**Four-wheel-drive omni-wheel robot chassis: product brief**

**Who and why**
- For robotics clubs, schools and hobbyists who need a rolling base that moves in any direction without first turning.
- Sold as a kit. The buyer adds a 24 V battery, motor drivers, a controller and a payload. We supply the motors and their leads.

**Goals**
- Carry 4 kg on flat indoor floors, battery and boards included; all of it may sit on top.
- Reach 0.9 m/s in any direction within one second, fully loaded.
- Move by counted motor steps, without sensors: no more than 2.5 mm per full step in any direction.
- Hold a battery of 130 x 100 x 70 mm and, on a separate level, boards up to 45 mm tall.
- Let buyers fix boards with M3 screws, without drilling.
- Let a motor be changed with hand tools while the rest of the frame stays together.

**Limits**
- Size: 400 x 400 mm on the floor, 250 mm high.
- Mass: 4.5 kg without the buyer's equipment.
- Ground clearance: 15 mm under everything, leads included.
- Dry classroom use, with frequent handling and refitting.

**Must fit: the NEMA 17 steppers that clubs hold as spares**
- Body 42.3 mm square, 40 mm long; 1.8 degrees a step.
- Face: four M3 holes on a 31 mm square, pilot 22 x 2 mm.
- Shaft 5 mm, 23 mm long, with a flat to 4.5 mm over its last 15 mm.
- Holding torque 0.45 N m; allow 0.35 N m at 200 rpm.
- The lead's socket is on one side at the rear, with its mouth 25.5 mm from the shaft's axis.

**Volume and maker**
- 1,000 kits a year.
- A small robot-kit workshop with sheet-metal, turning and moulding work.
- Moulds must open in one straight pull, without slides.
- No moulded piece may take more than 250 press hours a year.

---

**What the wheels must do**

I allow 4 kg for the chassis itself, so 8 kg rolls and each wheel carries 8 x 9.81 / 4, about 20 N. With no suspension, a bad floor can leave it standing on two opposite wheels, at 40 N each. I check that case for strength, not for daily running.

Reaching 0.9 m/s in one second takes 8 x 0.9 = 7.2 N. I add 2.4 N for rolling drag, taken as 3% of the weight, which makes 9.6 N. When the chassis moves along one pair of axles, only the other two wheels drive, so each needs 4.8 N at the rim.

Two targets fix the wheel's size. The motor's plug and the bend of its lead reach 31.7 mm below the axle if the socket points down. With 15 mm under that, the wheel must be at least 94 mm across. The step target sets the upper limit: when all four wheels step together, the chassis moves 1.41 times the rim's travel, so 2.5 mm allows about 112 mm. I take 100 mm. A wheel then needs 4.8 x 0.05 = 0.24 N m against 0.35 available, and 200 rpm gives 1.05 m/s in the slowest direction. The wheels can sit straight on the motor shafts. A 2:1 belt would add torque that I don't need, and a second shaft with its bearings at every wheel.

**Axles to the corners**

The axles could run to the middles of the deck's sides or to its corners. I choose the corners, because travel along a deck edge then uses all four wheels: 4 x 7 N x 0.707 = 20 N of push instead of 14, and 1.48 m/s. The deck is 180 mm square with its corners cut by 33 mm, so it ends 104 mm from the centre, just inside the motor faces at 107. Over the rollers the chassis measures 345 mm.

**A wheel without a bump**

A single row of nine rollers leaves gaps at the spokes. The wheel would drop about 0.7 mm into each, thirty times a second at full speed. Two rows, 20 degrees out of step, close the gaps if each roller covers at least 20 degrees. Mine are 18.6 mm long and cover 20.5 after their edges are rounded.

Each roller is natural rubber moulded on a brass bush, which turns on a 3 mm steel pin. Pin holes in a one-piece wheel would run tangentially and need slides in the mould. I split each row in the plane of its pins instead, so that two shells of PA6-GF30 trap the pins in half-round seats. All hollows then open along the axle, and two shapes of shell make the whole wheel. At 8,000 of each shape a year, a single cavity has 112 seconds a shot within the press limit. The 72,000 rollers are harder: with 36 cavities and 6 minutes a heat they take 200 hours.

Six M4 bolts clamp a wheel, three from each face, and three longer ones hold the hub.

**The overhang**

The hub is turned from 6061-T6. Its blind bore stops on the shaft's end, which sets a 1 mm gap to the bracket, and an M4 screw bears on the flat. Sliding the wheel back over the hub's boss would shorten the overhang, but would bury that screw. I keep it in reach and pay for it: the outer row stands 56 mm from the motor's face. There 20 N gives 1.1 N m, or about 0.95 after the wheel's own weight is taken off. Catalogues usually allow such motors about 0.56. At the front bearing the moment is about 1.0 N m, and over the 5 mm shaft's 12.3 mm³ that is 82 MPa. On two wheels it is about 180, against a yield near 240. It shouldn't yield, but each turn reverses the stress: fatigue at the front bearing and the hub must be worked out before release. The front bearing, 31.5 mm from the rear one, carries (20 x 91 - 3.4 x 81) / 31.5, about 49 N. The usual catalogue load, 28 N at 20 mm from the face, puts as much on it: 28 x 55 / 31.5 = 49 N. Such a bearing is rated at about 1,100 N, so its life should be ample, at (1,100 / 49)³ or about 11,300 million turns. The wheels must still run under full load before release; if the shaft or the bearings fail, each wheel needs an outboard bearing, with a housing and another alignment.

**One plate between four wheels**

Each motor hangs from an L-shaped bracket of 2 mm DC01, laser-cut and bent once, with two welded gussets. The plain bend would carry the load at about 34 MPa (1.1 N m over 33 mm³), or 68 on two wheels, against a yield of at least 140, but its upright leg would flex between the deck and the motor's upper screws. The gussets are there for stiffness. Welding comes before powder coating.

The base deck is the only frame joining the brackets, so it is 2 mm stainless 304. I estimate 1.1 mm of sag and 90 MPa at its worst notch, still to be tested. On two wheels the stress nears 180, against a yield of about 210, so that case must be calculated too; thicker sheet is the remedy. Sag goes with the cube of thickness, so 1.5 mm sheet would sag 2.4 times as much. The upper decks only span their columns and stay at 1.5 mm, which saves 0.2 kg. Buyers will scrape the coating as they move boards about, and stainless won't rust there; mild steel would. Aluminium 3 mm thick would be about as stiff and half the weight, but the mass limit doesn't force it.

All decks share one laser-cut pattern of 4 mm slots and M3 clearance holes. Brass M3 standoffs of 50 and 30 mm, screwed together, give an 80 mm bay for the battery. Another 50 mm standoff gives the board bay. Neighbouring columns leave 112 mm between them, enough for the battery's 100 mm width. The wheels stand 16 mm above the base deck and block it from the side, so it goes in from above, with the upper decks off. It then covers the base deck's centre hole, and the motor leads go up round the deck's edge.

**Leads, assembly and service**

The sockets point down, where a hand reaches the plugs. Each 300 mm lead rises behind its motor and is rolled into a clip under the base deck until the buyer fits drivers. No cable crosses a turning joint.

The wheels are built first: nuts pressed in, one row laid, the two inner shells set back to back, the second row laid and closed, then the bolts and the hub. The brackets go under the base deck, the motors into the brackets and the wheels onto the shafts. The columns and upper decks follow, and the leads go on last.

To change a motor, I unplug its lead, slip it out of its clip, loosen the locking screw and pull off the wheel. Four screws then free the motor, which slides inward and drops out. The decks stay up.

**Check against the brief**

- **4 kg payload:** to be tested. The shaft's fatigue and the base deck on two wheels are still to be worked out, and the motor bearings run past the usual catalogue moment. The loaded chassis must not drop off a sill.
- **0.9 m/s in one second:** to be tested. The sums give 1.05 m/s and 14 N against 9.6, if the motors hold 0.35 N m at 200 rpm.
- **Step of 2.5 mm:** met; 1.57 mm at the rim, 2.22 in the worst direction.
- **Battery and boards:** met; bays of 80 and 50 mm for 70 and 45, though the upper decks must come off to put the battery in.
- **M3 fixing without drilling:** met by the slots and holes.
- **Motor change:** met; a hex key and a screwdriver do it, decks in place.
- **Size:** met; 345 x 345 x 220 mm over rollers and top screws, within 400 x 400 x 250.
- **Mass:** met by the sum: decks 1.07, brackets 0.28, motors 1.12, wheels with hubs 1.39 and hardware with leads 0.14 make about 4.0 kg against 4.5.
- **Clearance:** met against 15 mm; 18 mm under the leads (17 with the estimated sag), 24 under the motors' sockets, 29 under the brackets.
- **NEMA 17 fit:** met; screw holes on a 31 mm square, a 22.5 mm pilot hole and a 5 mm bore 20 mm deep.
- **Moulds:** straight pull met; rollers at 200 press hours of 250 if a heat takes 6 minutes, shells within the limit at under 112 seconds a shot.
- **Handling and refitting:** not shown; a trial must prove the M3 threads and the plugs, and thread lock must be renewed each time.

The other weak spot is the missing suspension. On an uneven floor one wheel can lose grip, and the counted steps then no longer give the true position. Two neighbouring wheels on a rocking beam would keep all four down, but its pivot, its stops and a divided base deck must first be worked out. The model still has neither suspension nor the outboard bearings that the wheels may need.

design.py (build123d, millimetres) builds the pieces and their assembly, and ends with product, the parts list, where each made piece names the folder of its shop programs. Its other words: bodies: what moves as one, the first standing still; joins: how the copies of a body hold; joints: a tree, each at 0 in the pose drawn; rolls: how it runs on the floor; cables: drawn only; order: each copy with the way it comes from, and how far; show: about six seconds of the product at work; along: threaded on before the wire is fixed; carries: the load of its use; yearly: how many are made in a year; spec: the ratings, loads, sizes and flows of such a product; drives: what moves each axis; tools: tool points with their payload; tolerances: datums, sizes and fits that matter, by piece. Part 1 of 2:

FILE: design.py
"""4WD omni wheel robot chassis: three decks, four NEMA 17 steppers, four double-row 100 mm omni wheels."""
import math

from build123d import *


# ---- Screws and nuts, by thread.
M3, M4 = 3, 4
PITCH = {M3: 0.5, M4: 0.7}
CAP_HEAD = {M3: (5.5, 3, 2.5), M4: (7, 4, 3)}  # ISO 4762: across, high, key
NUT = {M3: (5.5, 2.4), M4: (7, 3.2)}  # ISO 4032: across flats, high
PAN_D, PAN_H, PAN_EDGE, CROSS = 5.6, 2.4, 1.3, (2.9, 0.7, 1.4)  # ISO 7045 M3
SHEET_HOLE = 3.5  # for M3 in decks and brackets; the powder coat leaves 3.4
END_CHAMFER = 0.3  # on studs and pins

# ---- Wheel. Its axis is z; a spoke of the outer row points along +x.
WHEEL_D = 100
ROLLERS = 9  # in each of the two rows
ROLLER_PITCH = 360 / ROLLERS
ROLLER_D, ROLLER_L, ROLLER_EDGE = 19, 18.6, 0.5
ROLLER_SEAM_W, ROLLER_SEAM_H = 0.3, 0.1  # the mould's parting line round its middle
ROLLER_AT = (WHEEL_D - ROLLER_D) / 2  # from the axle to a roller's axis
ROW_AT = 10  # from the wheel's middle to a row's plane, where the shells meet
BUSH_D, BUSH_BORE, BUSH_L = 4.76, 3.18, 19.6  # stock tube 3/16 x 1/8 inch, whose ends take the thrust
PIN_D, PIN_L = 3, 26
SEAT_D, SEAT_L, SEAT_LEAD = 3.1, 25.8, 1  # half in each shell; a cone at each end takes the pin's chamfer and centres it
SHELL_T = 6.8  # from the seam to the face
SPOKE_R, SPOKE_T, SPOKE_EDGE = 46.5, 5.5, 0.8  # the tip's radius, thickness and rounded edge
SPOKE_ROOT = 31  # where the face starts to fall toward the tip
NOTCH_W, NOTCH_FLOOR, NOTCH_CORNER = 20, 30.4, 2
DIMPLE_FROM, DIMPLE_TO, DIMPLE_DEEP = 33.5, 44.3, 0.7  # the triangle on each spoke
WHEEL_BORE, BORE_CHAMFER = 28, 0.3
RECESS_D, RECESS_DEEP = 57.5, 0.4  # takes the hub's flange
BOLT_CIRCLE, BOLT_HOLE, BOLT_PLACES = 48, 4.5, 12
HEAD_POCKET_D, NUT_POCKET_AF, POCKET_DEEP = 7.6, 7.15, 4.2
NUT_RIB_D, NUT_RIB_GRIP, NUT_RIB_DRAFT = 1, 0.1, 3  # three crush ribs hold a nut in its pocket
COLLAR_R = 29.5  # the inner shells between the rows
SHELL_WALL, SHELL_SKIN, SHELL_RIB = 2.4, 2.6, 1.6  # round the cored rooms
OUTER_BOSS_R, INNER_BOSS_R, ROOM_CORNER, ROOM_ROOT = 5.3, 4.6, 0.7, 0.5
SPOKE_CORES, SPOKE_CORE_DEEP = ((38, 2.8), (30.8, 1.6)), 3.4  # radius and diameter, in each spoke and at its root
PEGS, PEG_D, PEG_H, PEG_PLAY, PEG_AT, PEG_ANGLE = 3, 2.4, 1.6, 0.25, 18, 15  # clock one row to the other
SLEEVE_D, SLEEVE_H, SLEEVE_LEAD = 6.8, 3, 0.3  # three round the bolts centre and clock the two shells of a row
FLIP_ANGLE = 30  # the inner row is the outer one turned over about this radius
DRAFT, WALL_DRAFT, PEG_DRAFT, RECESS_DRAFT = 1, 2, 5, 10
FACE_AT = ROW_AT + SHELL_T - RECESS_DEEP  # from the wheel's middle to the recess' floor
POCKET_AT = FACE_AT - POCKET_DEEP
HEAD_ANGLES = (0, 120, 240)  # the round pockets of the outer face
HUB_BOLT_ANGLES = (90, 210, 330)
WHEEL_BOLT_L, HUB_BOLT_L = 30, 40

# ---- Hub. z = 0 at the end of the boss.
HUB_L, FLANGE_D, FLANGE_T, BOSS_D = 26.4, 56.8, 6.4, 22
BOSS_L = HUB_L - FLANGE_T
SPIGOT_D, SPIGOT_L = WHEEL_BORE - 0.1, 3  # centres the wheel
HUB_BORE, HUB_CHAMFER = 5, 0.5  # H7 for the NEMA 17 shaft
HUB_HOLLOW_D, HUB_HOLLOW_DEEP = 24, 6  # in the spigot
RELIEF_D, RELIEF_DEEP = 6.5, 3  # in the flange's face, over the tips of the wheel bolts
FLANGE_HOLES, FLANGE_HOLE_ANGLE = 6, 30
LOCK_AT, LOCK_M, LOCK_L, LOCK_MOUTH = 10, M4, 12, 4.8
HUB_GAP = 1  # to the bracket

# ---- Stepper motor, NEMA 17. z = 0 on its face, the shaft points to +z, the socket to +y.
MOTOR_W, MOTOR_L, FRONT_CAP_T, STACK_L = 42.3, 40, 8, 22.5
MOTOR_PITCH, PILOT_D, PILOT_H = 31, 22, 2
CAP_CORNER, STACK_CORNER, MOTOR_ROUND = 4.5, 7, 1.5
SHAFT_D, SHAFT_PLAY, SHAFT_OUT, SHAFT_FLAT, FLAT_L, SHAFT_CHAMFER = 5, 0.02, 23, 4.5, 15, 0.5
LABEL_L, LABEL_W, LABEL_T = 25, 15, 0.1
STACK_END = -FRONT_CAP_T - STACK_L
STACK_MID = -FRONT_CAP_T - STACK_L / 2
CAP_ROOM, CAP_ROOM_DEEP, CAP_HOLE, CAP_BOSS_D = 19, 6.2, 9, 20
CAP_LIP = 1  # at the corners, where it centres the cap on the stack
POLES, POLE_TEETH, POLE_W, YOKE_AT = 8, 6, 4.5, 18.8
STATOR_BORE, SHOE_R, SHOE_ANGLE, TOOTH_W, TOOTH_DEEP = 26, 14.6, 40, 0.7, 0.7
ROTOR_D, ROTOR_TEETH, CORE_L, MAGNET_D, MAGNET_T = 25.8, 50, 10, 23, 2
FORMER_T, FORMER_OUT, FORMER_LIP_W, COIL_T = 0.5, 3.5, 10, 2.2
BEARING_D, BEARING_W, BEARING_BALL, BEARING_BALLS = 16, 5, 3, 7  # 625 ZZ
INNER_RING_D, OUTER_RING_BORE, SHIELD_BORE, SHIELD_T, BALL_PLAY = 8.5, 12.5, 8.8, 0.3, 0.03
BALL_TRACK = (BEARING_D + SHAFT_D) / 4
SPACER_D, SPACER_L = 8, 2.25
WAVE_OD, WAVE_ID, WAVE_T, WAVE_H = 15.6, 12.8, 0.2, 0.9  # 1.9 high when free
TIE_L, TIE_SINK, TIE_SINK_D, TIE_HOLE = 32.5, 2.5, 6.2, 3.2
BOARD_T, BOARD_W, BOARD_FROM, SHEET_T = 1, 14.5, 15.5, 0.15
POST_D, POST_X, POST_Y = 1.4, 7.2, 17  # carry the terminal board
SOCKET_W, SOCKET_T, SOCKET_FROM, SOCKET_TO, SOCKET_WALL = 14, 4.7, 19, 25.5, 0.6  # JST PH
SOCKET_DEEP, SOCKET_WAYS, SOCKET_PITCH, CONTACT_W = 5, 6, 2, 0.5
CONTACT_FROM, CONTACT_TO = 19.7, 24  # from the leg in the board to the tip
LINK_D, PHASE_LINKS = 0.4, ((17.3, 5), (16.4, 1))  # enamelled wire; for each phase its radius and the place of its two ends
SOCKET_Z = STACK_END - SOCKET_T / 2
BOARD_Z = STACK_END - SOCKET_T - BOARD_T
FRONT_BEARING_Z = STACK_MID + MAGNET_T / 2 + CORE_L + SPACER_L
REAR_BEARING_Z = 2 * STACK_MID - FRONT_BEARING_Z - BEARING_W
MOTOR_HOLES = [(x * MOTOR_PITCH / 2, y * MOTOR_PITCH / 2) for x in (-1, 1) for y in (-1, 1)]

# ---- Motor leads: a four-wire ribbon of 300 mm, rolled up under the base deck until the drivers are fitted.
LEAD_L, WIRE_D, WIRE_PITCH, WIRE_BEND = 300, 1.2, 1.25, 4
PLUG_OUT, PLUG_PLAY, PLUG_GRIP = 1.6, 0.2, 0.04  # JST PH
WIRES = (-5, -1, 1, 5)  # A, C, B, D: their places on the motor's plug
XH_W, XH_T, XH_L, XH_PITCH, XH_RIM, XH_CONTACT = 10.8, 4.1, 7.7, 2.5, 0.8, 0.7  # JST XH
CLIP_L, CLIP_W, CLIP_BASE, CLIP_WALL, CLIP_ROOM, CLIP_GATE = 10, 12, 1.6, 1.2, (5.4, 4), 1
CLIP_AT = 48  # from the centre, between the board holes and the slanting slot
ROLL_TURNS, ROLL_FROM, DRIVER_PLUG_AT, DRIVER_PLUG_DROP = 2, 20, 27, 7.5

# ---- Deck. Its long edges lie along x and y, and z = 0 is its underside.
DECK_W, DECK_CORNER, DECK_T, DECK_ROUND = 180, 33, 1.5, 1.5
BASE_DECK_T = 2  # it is the only frame between the wheels: 1.1 mm of sag and 90 MPa at the rated load
CENTRE_HOLE, SLOT_W = 20, 4
COLUMN_AT, EDGE_SLOT_AT = 83, 79
INNER_SLOT_L, RADIAL_SLOT_AT, SLANT_SLOT_AT = 42, 45, 56
EDGE_SLOT_FROM, LONG_SLOT_TO, SHORT_SLOT_TO = 4, 43, 33
BRACKET_HOLES = [(r, side * 15) for r in (71.5, 96) for side in (-1, 1)]  # along and across an axle
SPARE_HOLES = [(r, side * 8) for r in (76.5, 90.5) for side in (-1, 1)]
BOARD_HOLE_PAIRS = ((40.5, 18.5), (35, 8.5), (29, -16), (22, -59), (29, -63.5))
BOARD_HOLES = [(side * x, y) for x, y in BOARD_HOLE_PAIRS for side in (-1, 1)] + [(21.5, -31), (-22.5, -43.5)]
DECK_ANGLE = 45  # from a long edge to an axle

# ---- Bracket. z = 0 on its top, x = 0 on the face that the motor bears on.
BRACKET_T, BRACKET_W, BRACKET_BEND = 2, 50, 2
BRACKET_DROP, BRACKET_REACH, BRACKET_CORNER, BRACKET_ROUND = 53, 41, 4.5, 2
AXLE_DROP, BRACKET_PILOT = 32, 22.5
LEG_CORNER = 9  # cut off the top leg, to leave room for nuts under the board holes
GUSSET_REACH, GUSSET_DROP, GUSSET_TIP = 16, 22, 1.5

# ---- Columns: M3 standoffs.
STANDOFF_AF, STUD_L, STANDOFF_DEEP = 4.7, 6, 8  # stud and tapped hole
LONG_STANDOFF, SHORT_STANDOFF = 50, 30
DECK_SCREW_L, MOTOR_SCREW_L = 8, 6

# ---- Where things stand. The axles lie along x and y.
AXLE_Z = WHEEL_D / 2
MOTOR_AT = 107  # from the centre to a motor's face
HUB_AT = BRACKET_T + HUB_GAP  # from the motor's face
HUB_BORE_DEEP = SHAFT_OUT - HUB_AT  # the shaft's end bears on the bore's floor and sets the gap
WHEEL_AT = HUB_AT + HUB_L + FACE_AT  # from the motor's face to the wheel's middle
LOW_DECK_Z = AXLE_Z + AXLE_DROP
MID_DECK_Z = LOW_DECK_Z + BASE_DECK_T + LONG_STANDOFF + SHORT_STANDOFF
TOP_DECK_Z = MID_DECK_Z + DECK_T + LONG_STANDOFF
CORNERS = {"right": 0, "rear": 90, "left": 180, "front": 270}
WHEEL_TURN = {"right": 163, "rear": 6, "left": 127, "front": 47}

UP = (Align.CENTER, Align.CENTER, Align.MIN)
DOWN = (Align.CENTER, Align.CENTER, Align.MAX)


def tan(degrees):
    return math.tan(math.radians(degrees))


def polar(radius, degrees):
    return radius * math.cos(math.radians(degrees)), radius * math.sin(math.radians(degrees))


def turned(outline):
    """The solid that an outline of (radius, z) sweeps about z."""
    with BuildPart() as solid:
        with BuildSketch(Plane.XZ):
            Polygon(*outline, align=None)
        revolve(axis=Axis.Z)
    return solid.part


# ================================================================ Frame

def deck_sketch():
    with BuildSketch() as plan:
        Rectangle(DECK_W, DECK_W)
        chamfer(plan.vertices(), DECK_CORNER)
        fillet(plan.vertices(), DECK_ROUND)
        Circle(CENTRE_HOLE / 2, mode=Mode.SUBTRACT)
        with PolarLocations(RADIAL_SLOT_AT, 4):
            SlotOverall(INNER_SLOT_L, SLOT_W, mode=Mode.SUBTRACT)
        with PolarLocations(SLANT_SLOT_AT, 4, DECK_ANGLE):
            SlotOverall(INNER_SLOT_L, SLOT_W, rotation=90, mode=Mode.SUBTRACT)
        for start, end in ((0, SHORT_SLOT_TO), (90, LONG_SLOT_TO)):
            with PolarLocations(EDGE_SLOT_AT, 2, start), GridLocations(0, end + EDGE_SLOT_FROM, 1, 2):
                SlotOverall(end - EDGE_SLOT_FROM, SLOT_W, rotation=90, mode=Mode.SUBTRACT)
        with PolarLocations(COLUMN_AT, 4):
            Circle(SHEET_HOLE / 2, mode=Mode.SUBTRACT)
        with PolarLocations(0, 4, DECK_ANGLE), Locations(*BRACKET_HOLES, *SPARE_HOLES):
            Circle(SHEET_HOLE / 2, mode=Mode.SUBTRACT)
        with Locations(*BOARD_HOLES):
            Circle(SHEET_HOLE / 2, mode=Mode.SUBTRACT)
    return plan.sketch


def make_deck():
    with BuildPart() as deck:
        extrude(deck_sketch(), DECK_T)
    return deck.part


def make_base_deck():
    with BuildPart() as deck:
        extrude(deck_sketch(), BASE_DECK_T)
    return deck.part


def make_bracket():
    with BuildPart() as bracket:
        with BuildSketch(Plane.XZ) as section:
            Polygon((-BRACKET_REACH, 0), (-BRACKET_REACH, -BRACKET_T), (0, -BRACKET_T), (0, -BRACKET_DROP),
                    (BRACKET_T, -BRACKET_DROP), (BRACKET_T, 0), align=None)
            fillet(section.vertices().sort_by_distance((0, -BRACKET_T))[0], BRACKET_BEND)
            fillet(section.vertices().sort_by_distance((BRACKET_T, 0))[0], BRACKET_BEND + BRACKET_T)
        extrude(amount=BRACKET_W / 2, both=True)
        chamfer(bracket.edges().filter_by(Axis.X).group_by(Axis.Z)[0], BRACKET_CORNER)
        chamfer(bracket.edges().filter_by(Axis.Z).group_by(Axis.X)[0], LEG_CORNER)
        fillet(bracket.edges().filter_by(Axis.Z).filter_by_position(Axis.X, -BRACKET_REACH, -BRACKET_REACH / 2), BRACKET_ROUND)
        with BuildSketch(Plane.YZ):  # NEMA 17 face
            with Locations((0, -AXLE_DROP)):
                Circle(BRACKET_PILOT / 2)
                with Locations(*MOTOR_HOLES):
                    Circle(SHEET_HOLE / 2)
        extrude(amount=BRACKET_T, mode=Mode.SUBTRACT)
        with BuildSketch():
            with Locations(*[(r - MOTOR_AT, y) for r, y in BRACKET_HOLES]):
                Circle(SHEET_HOLE / 2)
        extrude(amount=-BRACKET_T, mode=Mode.SUBTRACT)
    return bracket.part


def gusset_sketch():
    with BuildSketch() as plan:
        Polygon((0, 0), (-GUSSET_REACH, 0), (-GUSSET_REACH, -GUSSET_TIP), (-GUSSET_TIP, -GUSSET_DROP), (0, -GUSSET_DROP), align=None)
        fillet(plan.vertices().sort_by_distance((0, 0))[0], BRACKET_BEND)
    return plan.sketch


def make_gusset():
    with BuildPart() as gusset:
        extrude(gusset_sketch(), BRACKET_T)
    return gusset.part


# ================================================================ Hub

def make_hub():
    bore, boss, flange, spigot, c = HUB_BORE / 2, BOSS_D / 2, FLANGE_D / 2, SPIGOT_D / 2, HUB_CHAMFER
    end, hollow = HUB_L + SPIGOT_L, HUB_HOLLOW_D / 2
    with BuildPart() as hub:
        add(turned([(bore, c), (bore + c, 0), (boss - c, 0), (boss, c), (boss, BOSS_L), (flange - c, BOSS_L), (flange, BOSS_L + c),
                    (flange, HUB_L - c), (flange - c, HUB_L), (spigot, HUB_L), (spigot, end - c), (spigot - c, end),
                    (hollow, end), (hollow, end - HUB_HOLLOW_DEEP), (0, end - HUB_HOLLOW_DEEP), (0, HUB_BORE_DEEP), (bore, HUB_BORE_DEEP)]))
        with PolarLocations(BOLT_CIRCLE / 2, FLANGE_HOLES, FLANGE_HOLE_ANGLE):
            Cylinder(BOLT_HOLE / 2, HUB_L, align=UP, mode=Mode.SUBTRACT)
        with Locations((0, 0, HUB_L)), PolarLocations(BOLT_CIRCLE / 2, FLANGE_HOLES):  # between the holes, so that the hub fits in all six positions
            Cylinder(RELIEF_D / 2, RELIEF_DEEP, align=DOWN, mode=Mode.SUBTRACT)
        with BuildSketch(Plane.YZ):  # M4 for the locking screw
            with Locations((0, LOCK_AT)):
                Circle(LOCK_M / 2)
        extrude(amount=boss, mode=Mode.SUBTRACT)
        with Locations(Plane((boss, 0, LOCK_AT), (0, 1, 0), (1, 0, 0))):
            Cone(0, LOCK_MOUTH / 2, LOCK_MOUTH / 2, align=DOWN, mode=Mode.SUBTRACT)
    return hub.part


# ================================================================ Wheel

def spoke_height(radius):
    return SHELL_T - (SHELL_T - SPOKE_T) * (radius - SPOKE_ROOT) / (SPOKE_R - SPOKE_ROOT)


def spoked_disc(top):
    """What both shells share: the seam on z = 0, nine spokes, the bore; top closes the section from the spokes' root to the bore."""
    height = top[-1][1]
    mouth = WHEEL_BORE / 2 + height * tan(DRAFT)
    with BuildPart() as disc:
        with BuildSketch(Plane.XZ) as section:
            tip = (SPOKE_R - SPOKE_T * tan(WALL_DRAFT), SPOKE_T)
            Polygon((WHEEL_BORE / 2, 0), (SPOKE_R, 0), tip, (SPOKE_ROOT, SHELL_T), *top,
                    (mouth + BORE_CHAMFER, height), (mouth, height - BORE_CHAMFER), align=None)
            fillet(section.vertices().sort_by_distance(tip)[0], SPOKE_EDGE)
        revolve(axis=Axis.Z)
        with BuildSketch() as notches:
            with PolarLocations(NOTCH_FLOOR + ROLLER_D, ROLLERS, ROLLER_PITCH / 2):
                RectangleRounded(2 * ROLLER_D, NOTCH_W, NOTCH_CORNER)
        for notch in notches.faces():
            extrude(notch, ROW_AT, dir=(0, 0, 1), taper=-WALL_DRAFT, mode=Mode.SUBTRACT)
        with BuildPart(mode=Mode.PRIVATE) as dimple:
            slope = (SPOKE_R - SPOKE_ROOT, 0, SPOKE_T - SHELL_T)
            dimple_floor = Plane((DIMPLE_FROM, 0, spoke_height(DIMPLE_FROM) - DIMPLE_DEEP), slope, (-slope[2], 0, slope[0]))
            with BuildSketch(dimple_floor):
                long = DIMPLE_TO - DIMPLE_FROM
                half = long * tan(ROLLER_PITCH / 2)
                Polygon((0, 0), (long, -half), (long, half), align=None)
            extrude(amount=2 * DIMPLE_DEEP, taper=-RECESS_DRAFT)
        with PolarLocations(0, ROLLERS):
            add(dimple.part, mode=Mode.SUBTRACT)
    return disc.part


def shell_cores(deep, boss):
    """The hollows on a shell's seam side: twelve rooms between bosses and ribs, the half seats of the roller pins, and two cores in each spoke."""
    pitch = 360 / BOLT_PLACES
    with BuildPart() as room:
        with BuildSketch() as plan:
            Polygon((0, 0), polar(SPOKE_R, 0), polar(SPOKE_R, pitch), align=None)
            Circle(COLLAR_R - SHELL_WALL / 2, mode=Mode.INTERSECT)
            Circle(WHEEL_BORE / 2 + SHELL_WALL, mode=Mode.SUBTRACT)
            with PolarLocations(BOLT_CIRCLE / 2, 2, 0, 2 * pitch):
                Circle(boss, mode=Mode.SUBTRACT)
                Rectangle(BOLT_CIRCLE / 2, SHELL_RIB, mode=Mode.SUBTRACT)
            fillet(plan.vertices(), ROOM_CORNER)
        extrude(amount=deep)
        draft(room.faces().filter_by(Plane.XY, reverse=True), Plane.XY, DRAFT)
        fillet(room.edges().group_by(Axis.Z)[-1], ROOM_ROOT)
    with BuildPart() as seat:
        Cylinder(SEAT_D / 2, SEAT_L + 2 * SEAT_LEAD, rotation=(90, 0, 0))
        chamfer(seat.edges().filter_by(GeomType.CIRCLE), SEAT_LEAD)
    with BuildPart() as cores:
        with PolarLocations(0, BOLT_PLACES):
            add(room.part)
        with PolarLocations(ROLLER_AT, ROLLERS, ROLLER_PITCH / 2):
            add(seat.part)
        for radius, d in SPOKE_CORES:
            with PolarLocations(radius, ROLLERS):
                Cone(d / 2, d / 2 - SPOKE_CORE_DEEP * tan(WALL_DRAFT), SPOKE_CORE_DEEP, align=UP)
    return cores.part


def outer_shell_skin():
    floor = SHELL_T - RECESS_DEEP
    seat = floor - POCKET_DEEP
    flats, high = NUT[M4]
    heads = [polar(BOLT_CIRCLE / 2, angle) for angle in HEAD_ANGLES]
    nuts = [polar(BOLT_CIRCLE / 2, angle) for angle in range(0, 360, 360 // BOLT_PLACES) if angle not in HEAD_ANGLES]
    with BuildPart() as nut_pocket:
        with BuildSketch():
            RegularPolygon(NUT_POCKET_AF / 2, 6, major_radius=False)
        extrude(amount=POCKET_DEEP, taper=-DRAFT)
        with PolarLocations((flats + NUT_RIB_D) / 2 - NUT_RIB_GRIP, 3, 30):
            Cone(NUT_RIB_D / 2, NUT_RIB_D / 2 - high * tan(NUT_RIB_DRAFT), high, align=UP, mode=Mode.SUBTRACT)
    with BuildPart() as skin:
        add(spoked_disc([(RECESS_D / 2, SHELL_T), (RECESS_D / 2 - RECESS_DEEP * tan(RECESS_DRAFT), floor)]))
        with Locations((0, 0, seat)):
            with Locations(*heads):
                Cone(HEAD_POCKET_D / 2, HEAD_POCKET_D / 2 + POCKET_DEEP * tan(DRAFT), POCKET_DEEP, align=UP, mode=Mode.SUBTRACT)
            with Locations(*nuts):
                add(nut_pocket.part, mode=Mode.SUBTRACT)
        with PolarLocations(BOLT_CIRCLE / 2, BOLT_PLACES):
            Cone(BOLT_HOLE / 2, BOLT_HOLE / 2 + seat * tan(DRAFT), seat, align=UP, mode=Mode.SUBTRACT)
    return skin.part


def make_outer_shell():
    with BuildPart() as shell:
        add(outer_shell_skin())
        add(shell_cores(SHELL_T - RECESS_DEEP - SHELL_SKIN, OUTER_BOSS_R), mode=Mode.SUBTRACT)
        with PolarLocations(BOLT_CIRCLE / 2, len(HEAD_ANGLES)):  # they enter the inner shell only where pin seats and bolt holes both line up
            Cone(SLEEVE_D / 2 - SLEEVE_H * tan(PEG_DRAFT), SLEEVE_D / 2, SLEEVE_H, align=DOWN)
            Cone(BOLT_HOLE / 2 + SLEEVE_H * tan(DRAFT), BOLT_HOLE / 2, SLEEVE_H, align=DOWN, mode=Mode.SUBTRACT)
    return shell.part


def inner_shell_skin():
    with BuildPart() as skin:
        add(spoked_disc([(COLLAR_R, SHELL_T), (COLLAR_R - (ROW_AT - SHELL_T) * tan(WALL_DRAFT), ROW_AT)]))
        with Locations((0, 0, ROW_AT)):
            with PolarLocations(PEG_AT, PEGS, -FLIP_ANGLE + PEG_ANGLE):
                Cone(PEG_D / 2, PEG_D / 2 - PEG_H * tan(PEG_DRAFT), PEG_H, align=UP)
            with PolarLocations(PEG_AT, PEGS, -FLIP_ANGLE - PEG_ANGLE):
                mouth, deep = (PEG_D + PEG_PLAY) / 2, PEG_H + PEG_PLAY
                Cone(mouth - deep * tan(PEG_DRAFT), mouth, deep, align=DOWN, mode=Mode.SUBTRACT)
    return skin.part


def make_inner_shell():
    with BuildPart() as shell:
        add(inner_shell_skin())
        add(shell_cores(ROW_AT - SHELL_SKIN, INNER_BOSS_R), mode=Mode.SUBTRACT)
        with PolarLocations(BOLT_CIRCLE / 2, BOLT_PLACES):  # the bosses round them carry the bolts' grip from face to face
            Cone(BOLT_HOLE / 2 + ROW_AT * tan(DRAFT), BOLT_HOLE / 2, ROW_AT, align=UP, mode=Mode.SUBTRACT)
        with PolarLocations(BOLT_CIRCLE / 2, len(HEAD_ANGLES)):  # for the outer shell's sleeves
            mouth, deep = (SLEEVE_D + PEG_PLAY) / 2, SLEEVE_H + PEG_PLAY
            Cone(mouth, mouth - deep * tan(PEG_DRAFT), deep, align=UP, mode=Mode.SUBTRACT)
            Cone(mouth + SLEEVE_LEAD, mouth - SLEEVE_LEAD, 2 * SLEEVE_LEAD, align=UP, mode=Mode.SUBTRACT)
    return shell.part


def make_roller():
    """A barrel whose flank follows the wheel's circle, with a fine seam round its middle."""
    middle = ROLLER_D / 2 - ROLLER_SEAM_H
    end = math.sqrt((ROLLER_AT + middle) ** 2 - (ROLLER_L / 2) ** 2) - ROLLER_AT
    with BuildPart() as roller:
        with BuildSketch(Plane.XZ) as section:
            with BuildLine():
                Polyline((end, ROLLER_L / 2), (BUSH_D / 2, ROLLER_L / 2), (BUSH_D / 2, -ROLLER_L / 2), (end, -ROLLER_L / 2))
                ThreePointArc((end, -ROLLER_L / 2), (middle, 0), (end, ROLLER_L / 2))
            make_face()
            fillet(section.vertices().group_by(Axis.X)[-1], ROLLER_EDGE)
            with Locations((middle, 0)):
                Rectangle(2 * ROLLER_SEAM_H, ROLLER_SEAM_W)
        revolve(axis=Axis.Z)
    return roller.part


def make_roller_bush():
    with BuildPart() as bush:
        Cylinder(BUSH_D / 2, BUSH_L)
        Hole(BUSH_BORE / 2)
    return bush.part


# ================================================================ Stepper motor, bought as one unit

def motor_outline(corner):
    with BuildSketch() as outline:
        Rectangle(MOTOR_W, MOTOR_W)
        chamfer(outline.vertices(), corner)
        fillet(outline.vertices(), MOTOR_ROUND)
    return outline.sketch


def octagon(apothem):
    with BuildSketch() as outline:
        RegularPolygon(apothem, POLES, major_radius=False, rotation=180 / POLES)
    return outline.sketch


def end_cap(thick, bearing_floor):
    """An end cap that stands on the stack at z = 0: room for the coils, a boss with the bearing's seat, four corner lips."""
    with BuildPart() as cap:
        extrude(motor_outline(CAP_CORNER), thick)
        extrude(motor_outline(CAP_CORNER) - motor_outline(STACK_CORNER), -CAP_LIP)
        extrude(octagon(CAP_ROOM), CAP_ROOM_DEEP, mode=Mode.SUBTRACT)
        with Locations((0, 0, CAP_ROOM_DEEP)):
            Cylinder(CAP_BOSS_D / 2, CAP_ROOM_DEEP - CAP_LIP, align=DOWN)
        Cylinder(BEARING_D / 2, bearing_floor, align=UP, mode=Mode.SUBTRACT)
    return cap.part


def make_motor_front_cap():
    with BuildPart() as cap:
        with Locations((0, 0, -FRONT_CAP_T)):
            add(end_cap(FRONT_CAP_T, FRONT_CAP_T + FRONT_BEARING_Z + BEARING_W))
        Cylinder(PILOT_D / 2, PILOT_H, align=UP)
        Hole(CAP_HOLE / 2)
        with Locations(*MOTOR_HOLES):  # M3 through: mounting screws from the front, tie screws from the rear
            Hole(M3 / 2)
    return cap.part


def make_motor_rear_cap():
    with BuildPart() as cap:
        with Locations(Location((0, 0, STACK_END), (0, 180, 0))):
            add(end_cap(MOTOR_L + STACK_END, STACK_END - REAR_BEARING_Z + WAVE_H))
        Hole(CAP_HOLE / 2)
        with Locations(*[(x, y, -MOTOR_L) for x, y in MOTOR_HOLES]):
            Hole(TIE_HOLE / 2)
            Cylinder(TIE_SINK_D / 2, TIE_SINK, align=UP, mode=Mode.SUBTRACT)
        with Locations((0, SOCKET_TO, -MOTOR_L)):  # tongue that guards the socket and its board
            Box(BOARD_W + 1, SOCKET_TO - MOTOR_W / 2, MOTOR_L + STACK_END - CAP_ROOM_DEEP, align=(Align.CENTER, Align.MAX, Align.MIN))
        with Locations((0, MOTOR_W / 2, STACK_END)):  # window for the socket
            Box(BOARD_W + 1, MOTOR_W - 2 * BOARD_FROM, CAP_ROOM_DEEP, align=DOWN, mode=Mode.SUBTRACT)
    return cap.part


def make_motor_stator():
    """Laminated stack: eight poles of six teeth."""
    span = (POLE_TEETH - 2) * 360 / ROTOR_TEETH
    with BuildSketch() as pole:
        Polygon((0, 0), polar(YOKE_AT, -SHOE_ANGLE / 2), polar(YOKE_AT, SHOE_ANGLE / 2), align=None)
        Circle(SHOE_R, mode=Mode.INTERSECT)
        Rectangle(MOTOR_W / 2, POLE_W, align=(Align.MIN, Align.CENTER))
        Circle(STATOR_BORE / 2, mode=Mode.SUBTRACT)
        with PolarLocations(STATOR_BORE / 2, POLE_TEETH - 1, -span / 2, span, endpoint=True):
            Rectangle(2 * TOOTH_DEEP, math.pi * STATOR_BORE / ROTOR_TEETH - TOOTH_W, mode=Mode.SUBTRACT)
    with BuildPart() as stator:
        with BuildSketch(Plane.XY.offset(STACK_END)):
            add(motor_outline(STACK_CORNER))
            add(octagon(YOKE_AT), mode=Mode.SUBTRACT)
            with PolarLocations(0, POLES):
                add(pole.sketch)
            with Locations(*MOTOR_HOLES):
                Circle(TIE_HOLE / 2, mode=Mode.SUBTRACT)
        extrude(amount=STACK_L)
    return stator.part


def make_motor_former():
    """Lines the slots of one half of the stack, whose middle is z = 0, and stands out past its end."""
    half, start = STACK_L / 2, (Align.MIN, Align.CENTER, Align.MIN)
    with BuildPart() as former:
        extrude(octagon(YOKE_AT) - octagon(YOKE_AT - FORMER_T), half + FORMER_OUT)
        with PolarLocations(SHOE_R, POLES):
            Box(YOKE_AT - SHOE_R, POLE_W + 2 * FORMER_T, half + FORMER_T, align=start)
            Box(FORMER_T, FORMER_LIP_W, half + FORMER_OUT, align=start)
            Box(YOKE_AT, POLE_W, half, align=start, mode=Mode.SUBTRACT)
        with Locations((POST_X, POST_Y, half), (-POST_X, POST_Y, half)):
            Cylinder(POST_D / 2, SOCKET_T + BOARD_T, align=UP)
            Box(POST_D, 2 * POST_D, FORMER_T, align=(Align.CENTER, Align.MIN, Align.MIN))
        with BuildSketch(Plane.XY.offset(FORMER_T)):
            add(octagon(YOKE_AT))
        extrude(amount=STACK_L, mode=Mode.INTERSECT)
    return former.part


def make_motor_coil():
    """Wound round the pole that lies along +x."""
    wide, long = POLE_W + 2 * FORMER_T, STACK_L + 2 * FORMER_T
    with BuildPart() as coil:
        with BuildSketch(Plane.YZ.offset(SHOE_R + FORMER_T)):
            RectangleRounded(wide + 2 * COIL_T, long + 2 * COIL_T, COIL_T)
            Rectangle(wide, long, mode=Mode.SUBTRACT)
        extrude(amount=YOKE_AT - SHOE_R - 2 * FORMER_T)
    return coil.part


def make_motor_board():
    half = BOARD_W / 2
    with BuildPart() as board:
        with BuildSketch(Plane.XY.offset(BOARD_Z)):
            wing = half + SOCKET_FROM - BOARD_FROM
            Polygon((-wing, BOARD_FROM), (wing, BOARD_FROM), (half, SOCKET_FROM), (half, SOCKET_TO), (-half, SOCKET_TO), (-half, SOCKET_FROM), align=None)
            with Locations((POST_X, POST_Y), (-POST_X, POST_Y)):
                Circle(POST_D / 2, mode=Mode.SUBTRACT)
            with Locations((0, CONTACT_FROM)), GridLocations(SOCKET_PITCH, 0, SOCKET_WAYS, 1):
                Rectangle(CONTACT_W, CONTACT_W, mode=Mode.SUBTRACT)
        extrude(amount=BOARD_T)
    return board.part


def socket_mouth():
    return Plane((0, SOCKET_TO, SOCKET_Z), (1, 0, 0), (0, 1, 0))


def make_motor_socket():
    with BuildPart() as socket:
        with Locations(socket_mouth()):
            Box(SOCKET_W, SOCKET_T, SOCKET_TO - SOCKET_FROM, align=DOWN)
            Box(SOCKET_W - 2 * SOCKET_WALL, SOCKET_T - 2 * SOCKET_WALL, SOCKET_DEEP, align=DOWN, mode=Mode.SUBTRACT)
            with Locations((0, -SOCKET_T / 2)):  # keyway
                Box(SOCKET_W / 2, 2 * SOCKET_WALL, SOCKET_DEEP, align=DOWN, mode=Mode.SUBTRACT)
        add(make_motor_contacts(), mode=Mode.SUBTRACT)
    return socket.part


def make_motor_contacts():
    """The socket's six pins, bent over and soldered into the board."""
    with BuildPart() as contacts:
        with Locations((0, CONTACT_FROM, SOCKET_Z)), GridLocations(SOCKET_PITCH, 0, SOCKET_WAYS, 1):
            Box(CONTACT_W, CONTACT_TO - CONTACT_FROM, CONTACT_W, align=(Align.CENTER, Align.MIN, Align.CENTER))
            Box(CONTACT_W, CONTACT_W, SOCKET_Z - BOARD_Z, align=DOWN)
    return contacts.part


def make_motor_phase_links():
    """Each phase runs round the coils' rear ends through every second coil, and both its ends go to the board."""
    z = STACK_END - FORMER_T - COIL_T
    with BuildPart() as links:
        for radius, x in PHASE_LINKS:
            gap = math.degrees(math.asin(x / radius))
            with BuildSketch(Plane.YZ.rotated((0, 0, gap))):
                with Locations((radius, z - LINK_D)):
                    Circle(LINK_D / 2)
            revolve(axis=Axis.Z, revolution_arc=360 - 2 * gap)
            with Locations(*[(*polar(radius, 90 + side * gap), z) for side in (-1, 1)]):
                Box(1.5 * LINK_D, 1.5 * LINK_D, z - BOARD_Z - BOARD_T, align=DOWN)
    return links.part


def make_motor_insulator():
    with BuildPart() as sheet:
        with BuildSketch(Plane.XY.offset(BOARD_Z - SHEET_T)):
            add(octagon(YOKE_AT))
            Rectangle(BOARD_W, MOTOR_W / 2, align=(Align.CENTER, Align.MIN))
            Circle(CAP_BOSS_D / 2, mode=Mode.SUBTRACT)
        extrude(amount=SHEET_T)
    return sheet.part


def make_motor_label():
    with BuildPart() as label:
        with BuildSketch(Plane.YZ.offset(-MOTOR_W / 2 - LABEL_T)):
            with Locations((0, STACK_MID)):
                RectangleRounded(LABEL_L, LABEL_W, MOTOR_ROUND)
        extrude(amount=LABEL_T)
    return label.part


def make_motor_shaft():
    """Its flat faces +x."""
    with BuildPart() as shaft:
        with Locations((0, 0, REAR_BEARING_Z)):
            Cylinder((SHAFT_D - SHAFT_PLAY) / 2, SHAFT_OUT - REAR_BEARING_Z, align=UP)
        chamfer(shaft.edges().filter_by(GeomType.CIRCLE), SHAFT_CHAMFER)
        with Locations((SHAFT_FLAT, 0, SHAFT_OUT)):
            Box(SHAFT_D, SHAFT_D, FLAT_L, align=DOWN, mode=Mode.SUBTRACT)
    return shaft.part


def ring(outside, inside, long):
    with BuildPart() as tube:
        Cylinder(outside / 2, long, align=UP)
        Hole(inside / 2)
    return tube.part


def make_rotor_core():
    with BuildPart() as core:
        with BuildSketch():
            Circle(ROTOR_D / 2)
            with PolarLocations(ROTOR_D / 2, ROTOR_TEETH):
                Rectangle(2 * TOOTH_DEEP, math.pi * ROTOR_D / ROTOR_TEETH - TOOTH_W, mode=Mode.SUBTRACT)
            Circle((SHAFT_D - SHAFT_PLAY) / 2, mode=Mode.SUBTRACT)
        extrude(amount=CORE_L)
    return core.part


def make_rotor_magnet():
    return ring(MAGNET_D, SHAFT_D - SHAFT_PLAY, MAGNET_T)


def make_rotor_spacer():
    return ring(SPACER_D, SHAFT_D - SHAFT_PLAY, SPACER_L)


def make_bearing_inner_ring():
    with BuildPart() as inner:
        add(ring(INNER_RING_D, SHAFT_D - SHAFT_PLAY, BEARING_W))
        with Locations((0, 0, BEARING_W / 2)):
            Torus(BALL_TRACK, BEARING_BALL / 2 + BALL_PLAY, mode=Mode.SUBTRACT)
    return inner.part


def make_bearing_outer_ring():
    with BuildPart() as outer:
        add(ring(BEARING_D, OUTER_RING_BORE, BEARING_W))
        with Locations((0, 0, SHIELD_T), (0, 0, BEARING_W - 2 * SHIELD_T)):
            add(ring(OUTER_RING_BORE + 2 * SHIELD_T, SHIELD_BORE, SHIELD_T))
        with Locations((0, 0, BEARING_W / 2)), PolarLocations(BALL_TRACK, BEARING_BALLS):
            Sphere(BEARING_BALL / 2, rotation=(0, 0, 90))
    return outer.part


def make_wave_washer():
    wave = (WAVE_H - WAVE_T) / 2
    rims = [Edge.make_spline([(*polar(d / 2, a), wave + polar(wave, 3 * a)[0]) for a in range(0, 360, 10)], periodic=True) for d in (WAVE_ID, WAVE_OD)]
    with BuildPart() as washer:
        extrude(Face.make_surface_from_curves(*rims), WAVE_T, dir=(0, 0, 1))
    return washer.part


def make_tie_screw():
    return pan_screw(TIE_L)


# ================================================================ Leads and standard parts

def make_motor_plug():
    """JST PHR-6, where it sits in the motor's socket."""
    with BuildPart() as plug:
        with Locations(socket_mouth()):
            Box(SOCKET_W - PLUG_PLAY, SOCKET_T - PLUG_PLAY, PLUG_OUT, align=UP)
            Box(SOCKET_W - 2 * SOCKET_WALL + PLUG_GRIP, SOCKET_T - 2 * SOCKET_WALL + PLUG_GRIP, SOCKET_DEEP, align=DOWN)
            with Locations((0, SOCKET_WALL - SOCKET_T / 2)):  # key
                Box(SOCKET_W / 2 - PLUG_PLAY, SOCKET_WALL, SOCKET_DEEP, align=DOWN)
            with Locations((0, 0, -SOCKET_DEEP)), GridLocations(SOCKET_PITCH, 0, SOCKET_WAYS, 1):
                Box(CONTACT_W, CONTACT_W, SOCKET_DEEP - SOCKET_WALL, align=UP, mode=Mode.SUBTRACT)
    return plug.part


def make_driver_plug():
    """JST XHP-4, for the buyer's driver. The wires enter its back, on z = 0."""
    with BuildPart() as plug:
        Box(XH_W, XH_T, XH_L, align=UP)
        Box(XH_W + 2 * XH_RIM, XH_T + XH_RIM, XH_RIM, align=UP)
        with Locations((0, -XH_T / 2)), GridLocations(3 * XH_PITCH, 0, 2, 1):  # keys
            Box(XH_RIM, XH_RIM, XH_L, align=UP)
        with Locations((0, 0, XH_L)), GridLocations(XH_PITCH, 0, len(WIRES), 1):
            Box(XH_CONTACT, XH_CONTACT, XH_L - 2 * XH_RIM, align=DOWN, mode=Mode.SUBTRACT)
    return plug.part


def make_lead_clip():
    """z = 0 on its adhesive base. The lead runs through along x, and slips in and out by the gate at one side."""
    (wide, high), under = CLIP_ROOM, (Align.CENTER, Align.MAX)
    with BuildPart() as clip:
        with BuildSketch(Plane.YZ):
            Rectangle(CLIP_W, CLIP_BASE, align=under)
            with Locations((0, -CLIP_BASE)):
                Rectangle(wide + 2 * CLIP_WALL, high + CLIP_WALL, align=under)
                Rectangle(wide, high, align=under, mode=Mode.SUBTRACT)
                Rectangle(CLIP_W, CLIP_GATE, align=(Align.MIN, Align.MAX), mode=Mode.SUBTRACT)
        extrude(amount=CLIP_L / 2, both=True)
    return clip.part


def cap_screw(m, length):
    """ISO 4762."""
    head, high, key = CAP_HEAD[m]
    tip, edge = 0.12 * m, 0.09 * m
    with BuildPart() as screw:
        add(turned([(0, -length), (m / 2 - tip, -length), (m / 2, tip - length), (m / 2, 0), (head / 2, 0),
                    (head / 2, high - edge), (head / 2 - edge, high), (0, high)]))
        with BuildSketch(Plane.XY.offset(high)):
            RegularPolygon(key / 2, 6, major_radius=False)
        extrude(amount=-0.55 * high, mode=Mode.SUBTRACT)
    return screw.part


def pan_screw(length):
    """ISO 7045 M3."""
    with BuildPart() as screw:
        Cylinder(PAN_D / 2, PAN_H, align=UP)
        fillet(screw.edges().group_by(Axis.Z)[-1], PAN_EDGE)
        Cylinder(M3 / 2, length, align=DOWN)
        chamfer(screw.edges().group_by(Axis.Z)[0], END_CHAMFER)
        with Locations((0, 0, PAN_H)), PolarLocations(0, 2, 0, 180):
            Box(*CROSS, align=DOWN, mode=Mode.SUBTRACT)
    return screw.part


def hexagon_bar(flats, long):
    """With its corners turned off at both ends."""
    corner, edge = 0.58 * flats, 0.06 * flats
    with BuildPart() as bar:
        add(turned([(0, 0), (flats / 2 - 0.02, 0), (corner, edge), (corner, long - edge), (flats / 2 - 0.02, long), (0, long)]))
        with BuildSketch():
            RegularPolygon(flats / 2, 6, major_radius=False)
        extrude(amount=long, mode=Mode.INTERSECT)
    return bar.part


def standoff(long):
    with BuildPart() as post:
        add(hexagon_bar(STANDOFF_AF, long))
        Cylinder(M3 / 2, STUD_L, align=DOWN)
        chamfer(post.edges().group_by(Axis.Z)[0], END_CHAMFER)
        with Locations((0, 0, long)):
            Cylinder(M3 / 2, STANDOFF_DEEP, align=DOWN, mode=Mode.SUBTRACT)
    return post.part


def make_long_standoff():
    return standoff(LONG_STANDOFF)


def make_short_standoff():
    return standoff(SHORT_STANDOFF)


def make_deck_screw():
    return cap_screw(M3, DECK_SCREW_L)


def make_motor_screw():
    return pan_screw(MOTOR_SCREW_L)


def make_locking_screw():
    return cap_screw(LOCK_M, LOCK_L)


def make_wheel_bolt():
    return cap_screw(M4, WHEEL_BOLT_L)


def make_hub_bolt():
    return cap_screw(M4, HUB_BOLT_L)


def hexagon_nut(m):
    """ISO 4032."""
    with BuildPart() as nut:
        add(hexagon_bar(*NUT[m]))
        Hole(m / 2)
    return nut.part


def make_deck_nut():
    return hexagon_nut(M3)


def make_wheel_nut():
    return hexagon_nut(M4)


def make_roller_pin():
    """ISO 2338."""
    with BuildPart() as pin:
        Cylinder(PIN_D / 2, PIN_L, align=UP)
        chamfer(pin.edges().filter_by(GeomType.CIRCLE), END_CHAMFER)
    return pin.part

# ================================================================ Places

OVER = Rot(180, 0, 0)
corners = [Rot(0, 0, angle) for angle in CORNERS.values()]
brackets = [corner * Pos(MOTOR_AT, 0, LOW_DECK_Z) for corner in corners]
motors = [corner * Plane((MOTOR_AT, 0, AXLE_Z), (0, 1, 0), (1, 0, 0)).location for corner in corners]
cases = [motor * Rot(0, 0, 180) for motor in motors]  # the sockets point down, where a hand reaches the plugs
rotors = [motor * Rot(0, 0, WHEEL_TURN[side]) for motor, side in zip(motors, CORNERS)]
wheels = [rotor * Pos(0, 0, WHEEL_AT) for rotor in rotors]
rows = [wheel * flip for wheel in wheels for flip in (Location(), Rot(0, 0, 2 * FLIP_ANGLE) * OVER)]  # outer, inner
rollers = [row * Rot(0, 0, (k + 0.5) * ROLLER_PITCH) * Pos(ROLLER_AT, 0, ROW_AT) * Rot(90, 0, 0) for row in rows for k in range(ROLLERS)]
columns = [Rot(0, 0, DECK_ANGLE) * corner * Pos(COLUMN_AT, 0) for corner in corners]
clips = [corner * Pos(CLIP_AT, 0, LOW_DECK_Z) for corner in corners]
driver_plugs = [corner * Plane((DRIVER_PLUG_AT, 0, LOW_DECK_Z - DRIVER_PLUG_DROP), (0, -1, 0), (-1, 0, 0)).location for corner in corners]
bracket_bolts = [corner * Pos(r, y) for corner in corners for r, y in BRACKET_HOLES]
wheel_bolts = [row * Pos(*polar(BOLT_CIRCLE / 2, angle)) for row in rows for angle in HEAD_ANGLES]
hub_bolts = [wheel * Pos(*polar(BOLT_CIRCLE / 2, angle)) for wheel in wheels for angle in HUB_BOLT_ANGLES]
bearings = [Pos(0, 0, z) for z in (FRONT_BEARING_Z, REAR_BEARING_Z)]

if __name__ == "__main__":
    base_deck, deck, bracket, gusset, hub = make_base_deck(), make_deck(), make_bracket(), make_gusset(), make_hub()
    outer_shell, inner_shell, roller, bush, pin = make_outer_shell(), make_inner_shell(), make_roller(), make_roller_bush(), make_roller_pin()
    long_standoff, short_standoff, deck_screw, deck_nut = make_long_standoff(), make_short_standoff(), make_deck_screw(), make_deck_nut()
    motor_screw, locking_screw, wheel_bolt, hub_bolt, wheel_nut = make_motor_screw(), make_locking_screw(), make_wheel_bolt(), make_hub_bolt(), make_wheel_nut()
    front_cap, rear_cap, stator, former, coil = make_motor_front_cap(), make_motor_rear_cap(), make_motor_stator(), make_motor_former(), make_motor_coil()
    board, socket, insulator, label, tie_screw = make_motor_board(), make_motor_socket(), make_motor_insulator(), make_motor_label(), make_tie_screw()
    shaft, core, magnet, spacer = make_motor_shaft(), make_rotor_core(), make_rotor_magnet(), make_rotor_spacer()
    inner_ring, outer_ring, wave_washer = make_bearing_inner_ring(), make_bearing_outer_ring(), make_wave_washer()
    contacts, phase_links = make_motor_contacts(), make_motor_phase_links()
    plug, driver_plug, clip = make_motor_plug(), make_driver_plug(), make_lead_clip()
    # The three decks have one pattern: the middle one is turned a quarter, and the top one lies upside down.
    assembly = Compound(children=[
        Pos(0, 0, LOW_DECK_Z) * Rot(0, 0, DECK_ANGLE) * base_deck,  # Base deck-1
        Pos(0, 0, MID_DECK_Z) * Rot(0, 0, DECK_ANGLE + 90) * deck,  # Deck-1
        Pos(0, 0, TOP_DECK_Z + DECK_T) * Rot(0, 0, DECK_ANGLE) * Rot(0, 180, 0) * deck,  # Deck-2
        *[at * Pos(0, 0, z) * long_standoff for z in (LOW_DECK_Z + BASE_DECK_T, MID_DECK_Z + DECK_T) for at in columns],  # Long standoff
        *[at * Pos(0, 0, MID_DECK_Z - SHORT_STANDOFF) * short_standoff for at in columns],  # Short standoff
        *[at * Pos(0, 0, LOW_DECK_Z + BASE_DECK_T) * deck_screw for at in bracket_bolts],  # Deck screw
        *[at * Pos(0, 0, TOP_DECK_Z + DECK_T) * deck_screw for at in columns],  # Deck screw
        *[at * Pos(0, 0, LOW_DECK_Z - BRACKET_T) * OVER * deck_nut for at in bracket_bolts],  # Deck nut, thread lock
        *[at * Pos(0, 0, LOW_DECK_Z) * OVER * deck_nut for at in columns],  # Deck nut, thread lock
        *[at * bracket for at in brackets],  # Motor bracket
        *[at * Pos(0, y, -BRACKET_T) * Rot(90, 0, 0) * gusset for at in brackets for y in (BRACKET_T - BRACKET_W / 2, BRACKET_W / 2)],  # Gusset
        *[at * Pos(x, y, BRACKET_T) * motor_screw for at in motors for x, y in MOTOR_HOLES],  # Motor screw, thread lock
        *[at * front_cap for at in cases],  # Motor front cap
        *[at * rear_cap for at in cases],  # Motor rear cap
        *[at * stator for at in cases],  # Motor stator
        *[at * Pos(0, 0, STACK_MID) * Rot(0, turn, 0) * former for at in cases for turn in (0, 180)],  # Motor coil former
        *[at * Pos(0, 0, STACK_MID) * Rot(0, 0, k * 360 / POLES) * coil for at in cases for k in range(POLES)],  # Motor coil
        *[at * board for at in cases],  # Motor terminal board
        *[at * socket for at in cases],  # Motor socket
        *[at * contacts for at in cases],  # Motor socket contacts
        *[at * phase_links for at in cases],  # Motor phase links
        *[at * insulator for at in cases],  # Motor insulating sheet
        *[at * label for at in cases],  # Motor label
        *[at * Pos(x, y, TIE_SINK - MOTOR_L) * OVER * tie_screw for at in cases for x, y in MOTOR_HOLES],  # Motor tie screw
        *[at * place * outer_ring for at in cases for place in bearings],  # Motor bearing outer ring
        *[at * Pos(0, 0, REAR_BEARING_Z - WAVE_H) * wave_washer for at in cases],  # Motor wave washer
        *[at * shaft for at in rotors],  # Motor shaft
        *[at * place * inner_ring for at in rotors for place in bearings],  # Motor bearing inner ring
        *[at * Pos(0, 0, z) * spacer for at in rotors for z in (FRONT_BEARING_Z - SPACER_L, REAR_BEARING_Z + BEARING_W)],  # Motor rotor spacer
        *[at * Pos(0, 0, STACK_MID + z) * Rot(0, 0, turn) * core for at in rotors for z, turn in ((MAGNET_T / 2, 0), (-MAGNET_T / 2 - CORE_L, 180 / ROTOR_TEETH))],  # Motor rotor core
        *[at * Pos(0, 0, STACK_MID - MAGNET_T / 2) * magnet for at in rotors],  # Motor rotor magnet
        *[at * plug for at in cases],  # Lead plug
        *[at * driver_plug for at in driver_plugs],  # Driver plug
        *[at * clip for at in clips],  # Lead clip
        *[at * Pos(0, 0, HUB_AT) * hub for at in rotors],  # Hub
        *[at * Pos(SHAFT_FLAT - SHAFT_D / 2 + LOCK_L, 0, HUB_AT + LOCK_AT) * Rot(0, 90, 0) * locking_screw for at in rotors],  # Locking screw, thread lock
        *[at * Pos(0, 0, ROW_AT) * outer_shell for at in rows],  # Outer wheel shell
        *[at * Pos(0, 0, ROW_AT) * OVER * inner_shell for at in rows],  # Inner wheel shell
        *[at * roller for at in rollers],  # Roller
        *[at * bush for at in rollers],  # Roller bush
        *[at * Pos(0, 0, -PIN_L / 2) * pin for at in rollers],  # Roller pin
        *[at * Pos(0, 0, POCKET_AT) * wheel_bolt for at in wheel_bolts],  # Wheel bolt, thread lock
        *[at * Pos(0, 0, -FACE_AT - FLANGE_T) * OVER * hub_bolt for at in hub_bolts],  # Hub bolt, thread lock
        *[at * Pos(0, 0, -POCKET_AT) * OVER * wheel_nut for at in wheel_bolts],  # Wheel nut
        *[at * Pos(0, 0, POCKET_AT) * wheel_nut for at in hub_bolts],  # Wheel nut
    ])


# ================================================================ Product

STEPPER = "NEMA 17 hybrid stepper motor 42 x 40, 1.8 deg, 24 V 1.7 A, 0.45 N m, with socket"
LEAD = f"stepper motor lead {LEAD_L} mm, 4 x 24 AWG ribbon, JST PHR-6 plug to JST XHP-4 plug, 2 A"
LOCKING_SCREW, MOTOR_SCREW, DECK_NUT = "Locking screw, thread lock", "Motor screw, thread lock", "Deck nut, thread lock"
WHEEL_BOLT, HUB_BOLT = "Wheel bolt, thread lock", "Hub bolt, thread lock"
FORWARD = [1, 1, 0]  # along a deck edge, at 45 degrees to every wheel


def thread(male, start, end, m=M3):
    return {"male": male, "d": m, "pitch": PITCH[m], "from": list(start), "to": list(end)}


def stepper_part(material, finish, grams, **more):
    return {"bought": STEPPER, "material": material, "finish": finish, "grams": grams, **more}


def bought_standoff(long, grams):
    return {"bought": f"male-female hexagon standoff M3 x {long} + {STUD_L}, {STANDOFF_AF} across flats, brass", "material": "brass", "finish": "brass",
            "grams": grams, "threads": [thread(True, (0, 0, 0), (0, 0, -STUD_L)), thread(False, (0, 0, long), (0, 0, long - STANDOFF_DEEP))]}


def copies(name, count, group=0, after=0):
    """The names of the group-th run of count copies."""
    return [f"{name}-{after + group * count + k + 1}" for k in range(count)]


def point(place):
    return [round(v, 4) for v in place.position]


def way(place, direction=(0, 0, 1)):
    return [round(v, 6) for v in (place * Pos(direction)).position - place.position]


def put(names, direction=None, travel=30):
    return {"put": names, "from": list(direction), "travel": travel} if direction else {"put": names}


def motor_fixed(k):
    counts = {"Motor stator": 1, "Motor front cap": 1, "Motor rear cap": 1, "Motor coil former": 2, "Motor coil": POLES, "Motor terminal board": 1, "Motor socket": 1,
              "Motor socket contacts": 1, "Motor phase links": 1, "Motor insulating sheet": 1, "Motor label": 1, "Motor tie screw": 4,
              "Motor bearing outer ring": 2, "Motor wave washer": 1}
    return [copy for name, count in counts.items() for copy in copies(name, count, k)]


def motor_turning(k):
    counts = {"Motor shaft": 1, "Motor rotor core": 2, "Motor rotor magnet": 1, "Motor rotor spacer": 2, "Motor bearing inner ring": 2}
    return [copy for name, count in counts.items() for copy in copies(name, count, k)]


def wheel_body(k):
    counts = {"Hub": 1, LOCKING_SCREW: 1, "Outer wheel shell": 2, "Inner wheel shell": 2, "Roller pin": 2 * ROLLERS, WHEEL_BOLT: 6, HUB_BOLT: 3, "Wheel nut": 6}
    return [copy for name, count in counts.items() for copy in copies(name, count, k)] + copies("Wheel nut", 3, k, len(wheel_bolts)) + motor_turning(k)


def shell_nuts(r):
    """The nuts in the outer shell of row r: those of the other row's bolts, and on a wheel's outer face the hub's too."""
    k, inner = divmod(r, 2)
    return copies("Wheel nut", 3, r - 1) if inner else copies("Wheel nut", 3, r + 1) + copies("Wheel nut", 3, k, len(wheel_bolts))


def roller_steps(n):
    """The pin goes in greased."""
    along = way(rollers[n - 1])
    return {"group": f"roller {n}", "steps": [put([f"Roller bush-{n}"]), put([f"Roller-{n}"], along), put([f"Roller pin-{n}"], along)]}


def wheel_steps(k, side):
    """Stacked from the inner face upward, with the nuts pressed into their pockets, and bolted; then turned over for the other bolts and the hub."""
    out, back = way(motors[k]), way(motors[k], (0, 0, -1))
    outer, inner = 2 * k, 2 * k + 1
    row = lambda r: [f"@roller {r * ROLLERS + n + 1}" for n in range(ROLLERS)]
    return {"group": f"{side} wheel", "steps": [
        put(copies("Outer wheel shell", 1, inner)), put(shell_nuts(inner), back), put(row(inner), out), put(copies("Inner wheel shell", 1, inner), out),
        put(copies("Inner wheel shell", 1, outer), out), put(row(outer), out), put(copies("Outer wheel shell", 1, outer), out), put(shell_nuts(outer), out),
        put(copies(WHEEL_BOLT, 3, outer), out, 40), put(copies(WHEEL_BOLT, 3, inner), back, 40),
        put(copies("Hub", 1, k), back), put(copies(HUB_BOLT, 3, k), back, 65)]}


def bracket_steps(k, side):
    """Welded, then coated."""
    left, right = copies("Gusset", 2, k)
    return {"group": f"{side} bracket", "steps": [
        put(copies("Motor bracket", 1, k)), put([left], way(motors[k], (-1, 0, 0))), put([right], way(motors[k], (1, 0, 0)))]}


def motor_step(k):
    """Comes up under the deck and slides home along its axle; it goes out the same way, with the frame left standing."""
    return {"put": motor_fixed(k) + motor_turning(k), "path": [way(corners[k], (-SHAFT_OUT - 1, 0, 0)), [0, 0, -BRACKET_DROP - 10]]}


def lead(k, index):
    """One wire of the ribbon: out of the motor's plug, up behind the motor, and through the clip in a flat roll that ends in the driver's plug."""
    across, y = WIRES[index], (index - 1.5) * WIRE_PITCH
    x, z, r = MOTOR_AT + SOCKET_Z, AXLE_Z - SOCKET_TO - PLUG_OUT, WIRE_BEND
    top, far = LOW_DECK_Z - CLIP_BASE - (CLIP_ROOM[1] - ROLL_TURNS * WIRE_PITCH) / 2, CLIP_AT + CLIP_L / 2
    up, down, inward, outward = (0, 0, 1), (0, 0, -1), (-1, 0, 0), (1, 0, 0)
    stations = [((x, across, z), down), ((x - r, across, z - r), inward), ((x - 2 * r, across, z), up),
                ((x - 2 * r, y, AXLE_Z), up), ((x - 2 * r, y, top - r), up), ((x - 3 * r, y, top), inward)]
    for left in range(ROLL_TURNS, 0, -1):
        near_r, far_r = r + (left - 0.5) * WIRE_PITCH, r + (left - 1) * WIRE_PITCH
        bottom = top - 2 * near_r
        stations += [((ROLL_FROM, y, top), inward), ((ROLL_FROM - near_r, y, bottom + near_r), down), ((ROLL_FROM, y, bottom), outward),
                     ((far, y, bottom), outward), ((far + far_r, y, bottom + far_r), up), ((far, y, top - WIRE_PITCH), inward)]
        top -= WIRE_PITCH
    stations += [((far - CLIP_L, y, top), inward), ((DRIVER_PLUG_AT, (index - 1.5) * XH_PITCH, LOW_DECK_Z - DRIVER_PLUG_DROP), inward)]
    return {"d": WIRE_D, "finish": "black plastic", "through": [["frame", point(corners[k] * Pos(at)), way(corners[k], to)] for at, to in stations]}


def driving(legs, seconds):
    """Travel along a deck edge, roller by roller: all four wheels drive, and on each the roller that is on the floor turns with the sideways part."""
    axis = Vector(0, 0, 1).cross(Vector(FORWARD).normalized())
    step = math.radians(ROLLER_PITCH / 2) * WHEEL_D / 2 / math.cos(math.radians(DECK_ANGLE))
    moves, at, spun = [], 0, {}
    for sense in [math.copysign(1, leg) for leg in legs for _ in range(abs(leg))]:
        move = {"roll": round(at + sense * step, 1)}
        for k, motor in enumerate(motors):
            turn = math.degrees((at + sense * step / 2) * axis.dot(Vector(way(motor))) / (WHEEL_D / 2))
            places = {n: motor * Rot(0, 0, turn) * motor.inverse() * rollers[n] for n in range(2 * ROLLERS * k, 2 * ROLLERS * (k + 1))}
            n = min(places, key=lambda n: places[n].position.Z)
            spun[n] = spun.get(n, 0) + math.degrees(sense * step * axis.dot(Vector(way(places[n]))) / (ROLLER_D / 2))
            move[f"roller {n + 1}"] = round(spun[n])
        moves.append({"move": move, "seconds": seconds, "steady": True})
        at += sense * step
    return moves


sides = list(enumerate(CORNERS))
roller_sides = [(n + 1, side) for k, side in sides for n in range(2 * ROLLERS * k, 2 * ROLLERS * (k + 1))]
above, below = (0, 0, 1), (0, 0, -1)

product = {
    "name": "4WD omni wheel robot chassis",
    "yearly": 1000,
    "pieces": {
        "Base deck": {"folder": "base_deck", "material": "stainless steel 304", "finish": "#1b1b20 paint"},
        "Deck": {"folder": "deck", "material": "stainless steel 304", "finish": "#1b1b20 paint"},
        "Motor bracket": {"folder": "motor_bracket", "material": "steel DC01", "finish": "#1b1b20 paint"},
        "Gusset": {"folder": "gusset", "material": "steel DC01", "finish": "#1b1b20 paint"},
        "Hub": {"folder": "hub", "material": "aluminium 6061-T6", "finish": "aluminium",
                "threads": [thread(False, (BOSS_D / 2, 0, LOCK_AT), (HUB_BORE / 2, 0, LOCK_AT), LOCK_M)]},
        "Outer wheel shell": {"folder": "outer_wheel_shell", "material": "PA6-GF30", "finish": "#5c6068 plastic"},
        "Inner wheel shell": {"folder": "inner_wheel_shell", "material": "PA6-GF30", "finish": "#5c6068 plastic"},
        "Roller": {"folder": "roller", "material": "rubber NR", "finish": "black rubber"},
        "Roller bush": {"folder": "roller_bush", "material": "brass C360", "finish": "brass"},
        "Roller pin": {"bought": f"ISO2338 {PIN_D}x{PIN_L}"},
        "Long standoff": bought_standoff(LONG_STANDOFF, 8),
        "Short standoff": bought_standoff(SHORT_STANDOFF, 4.7),
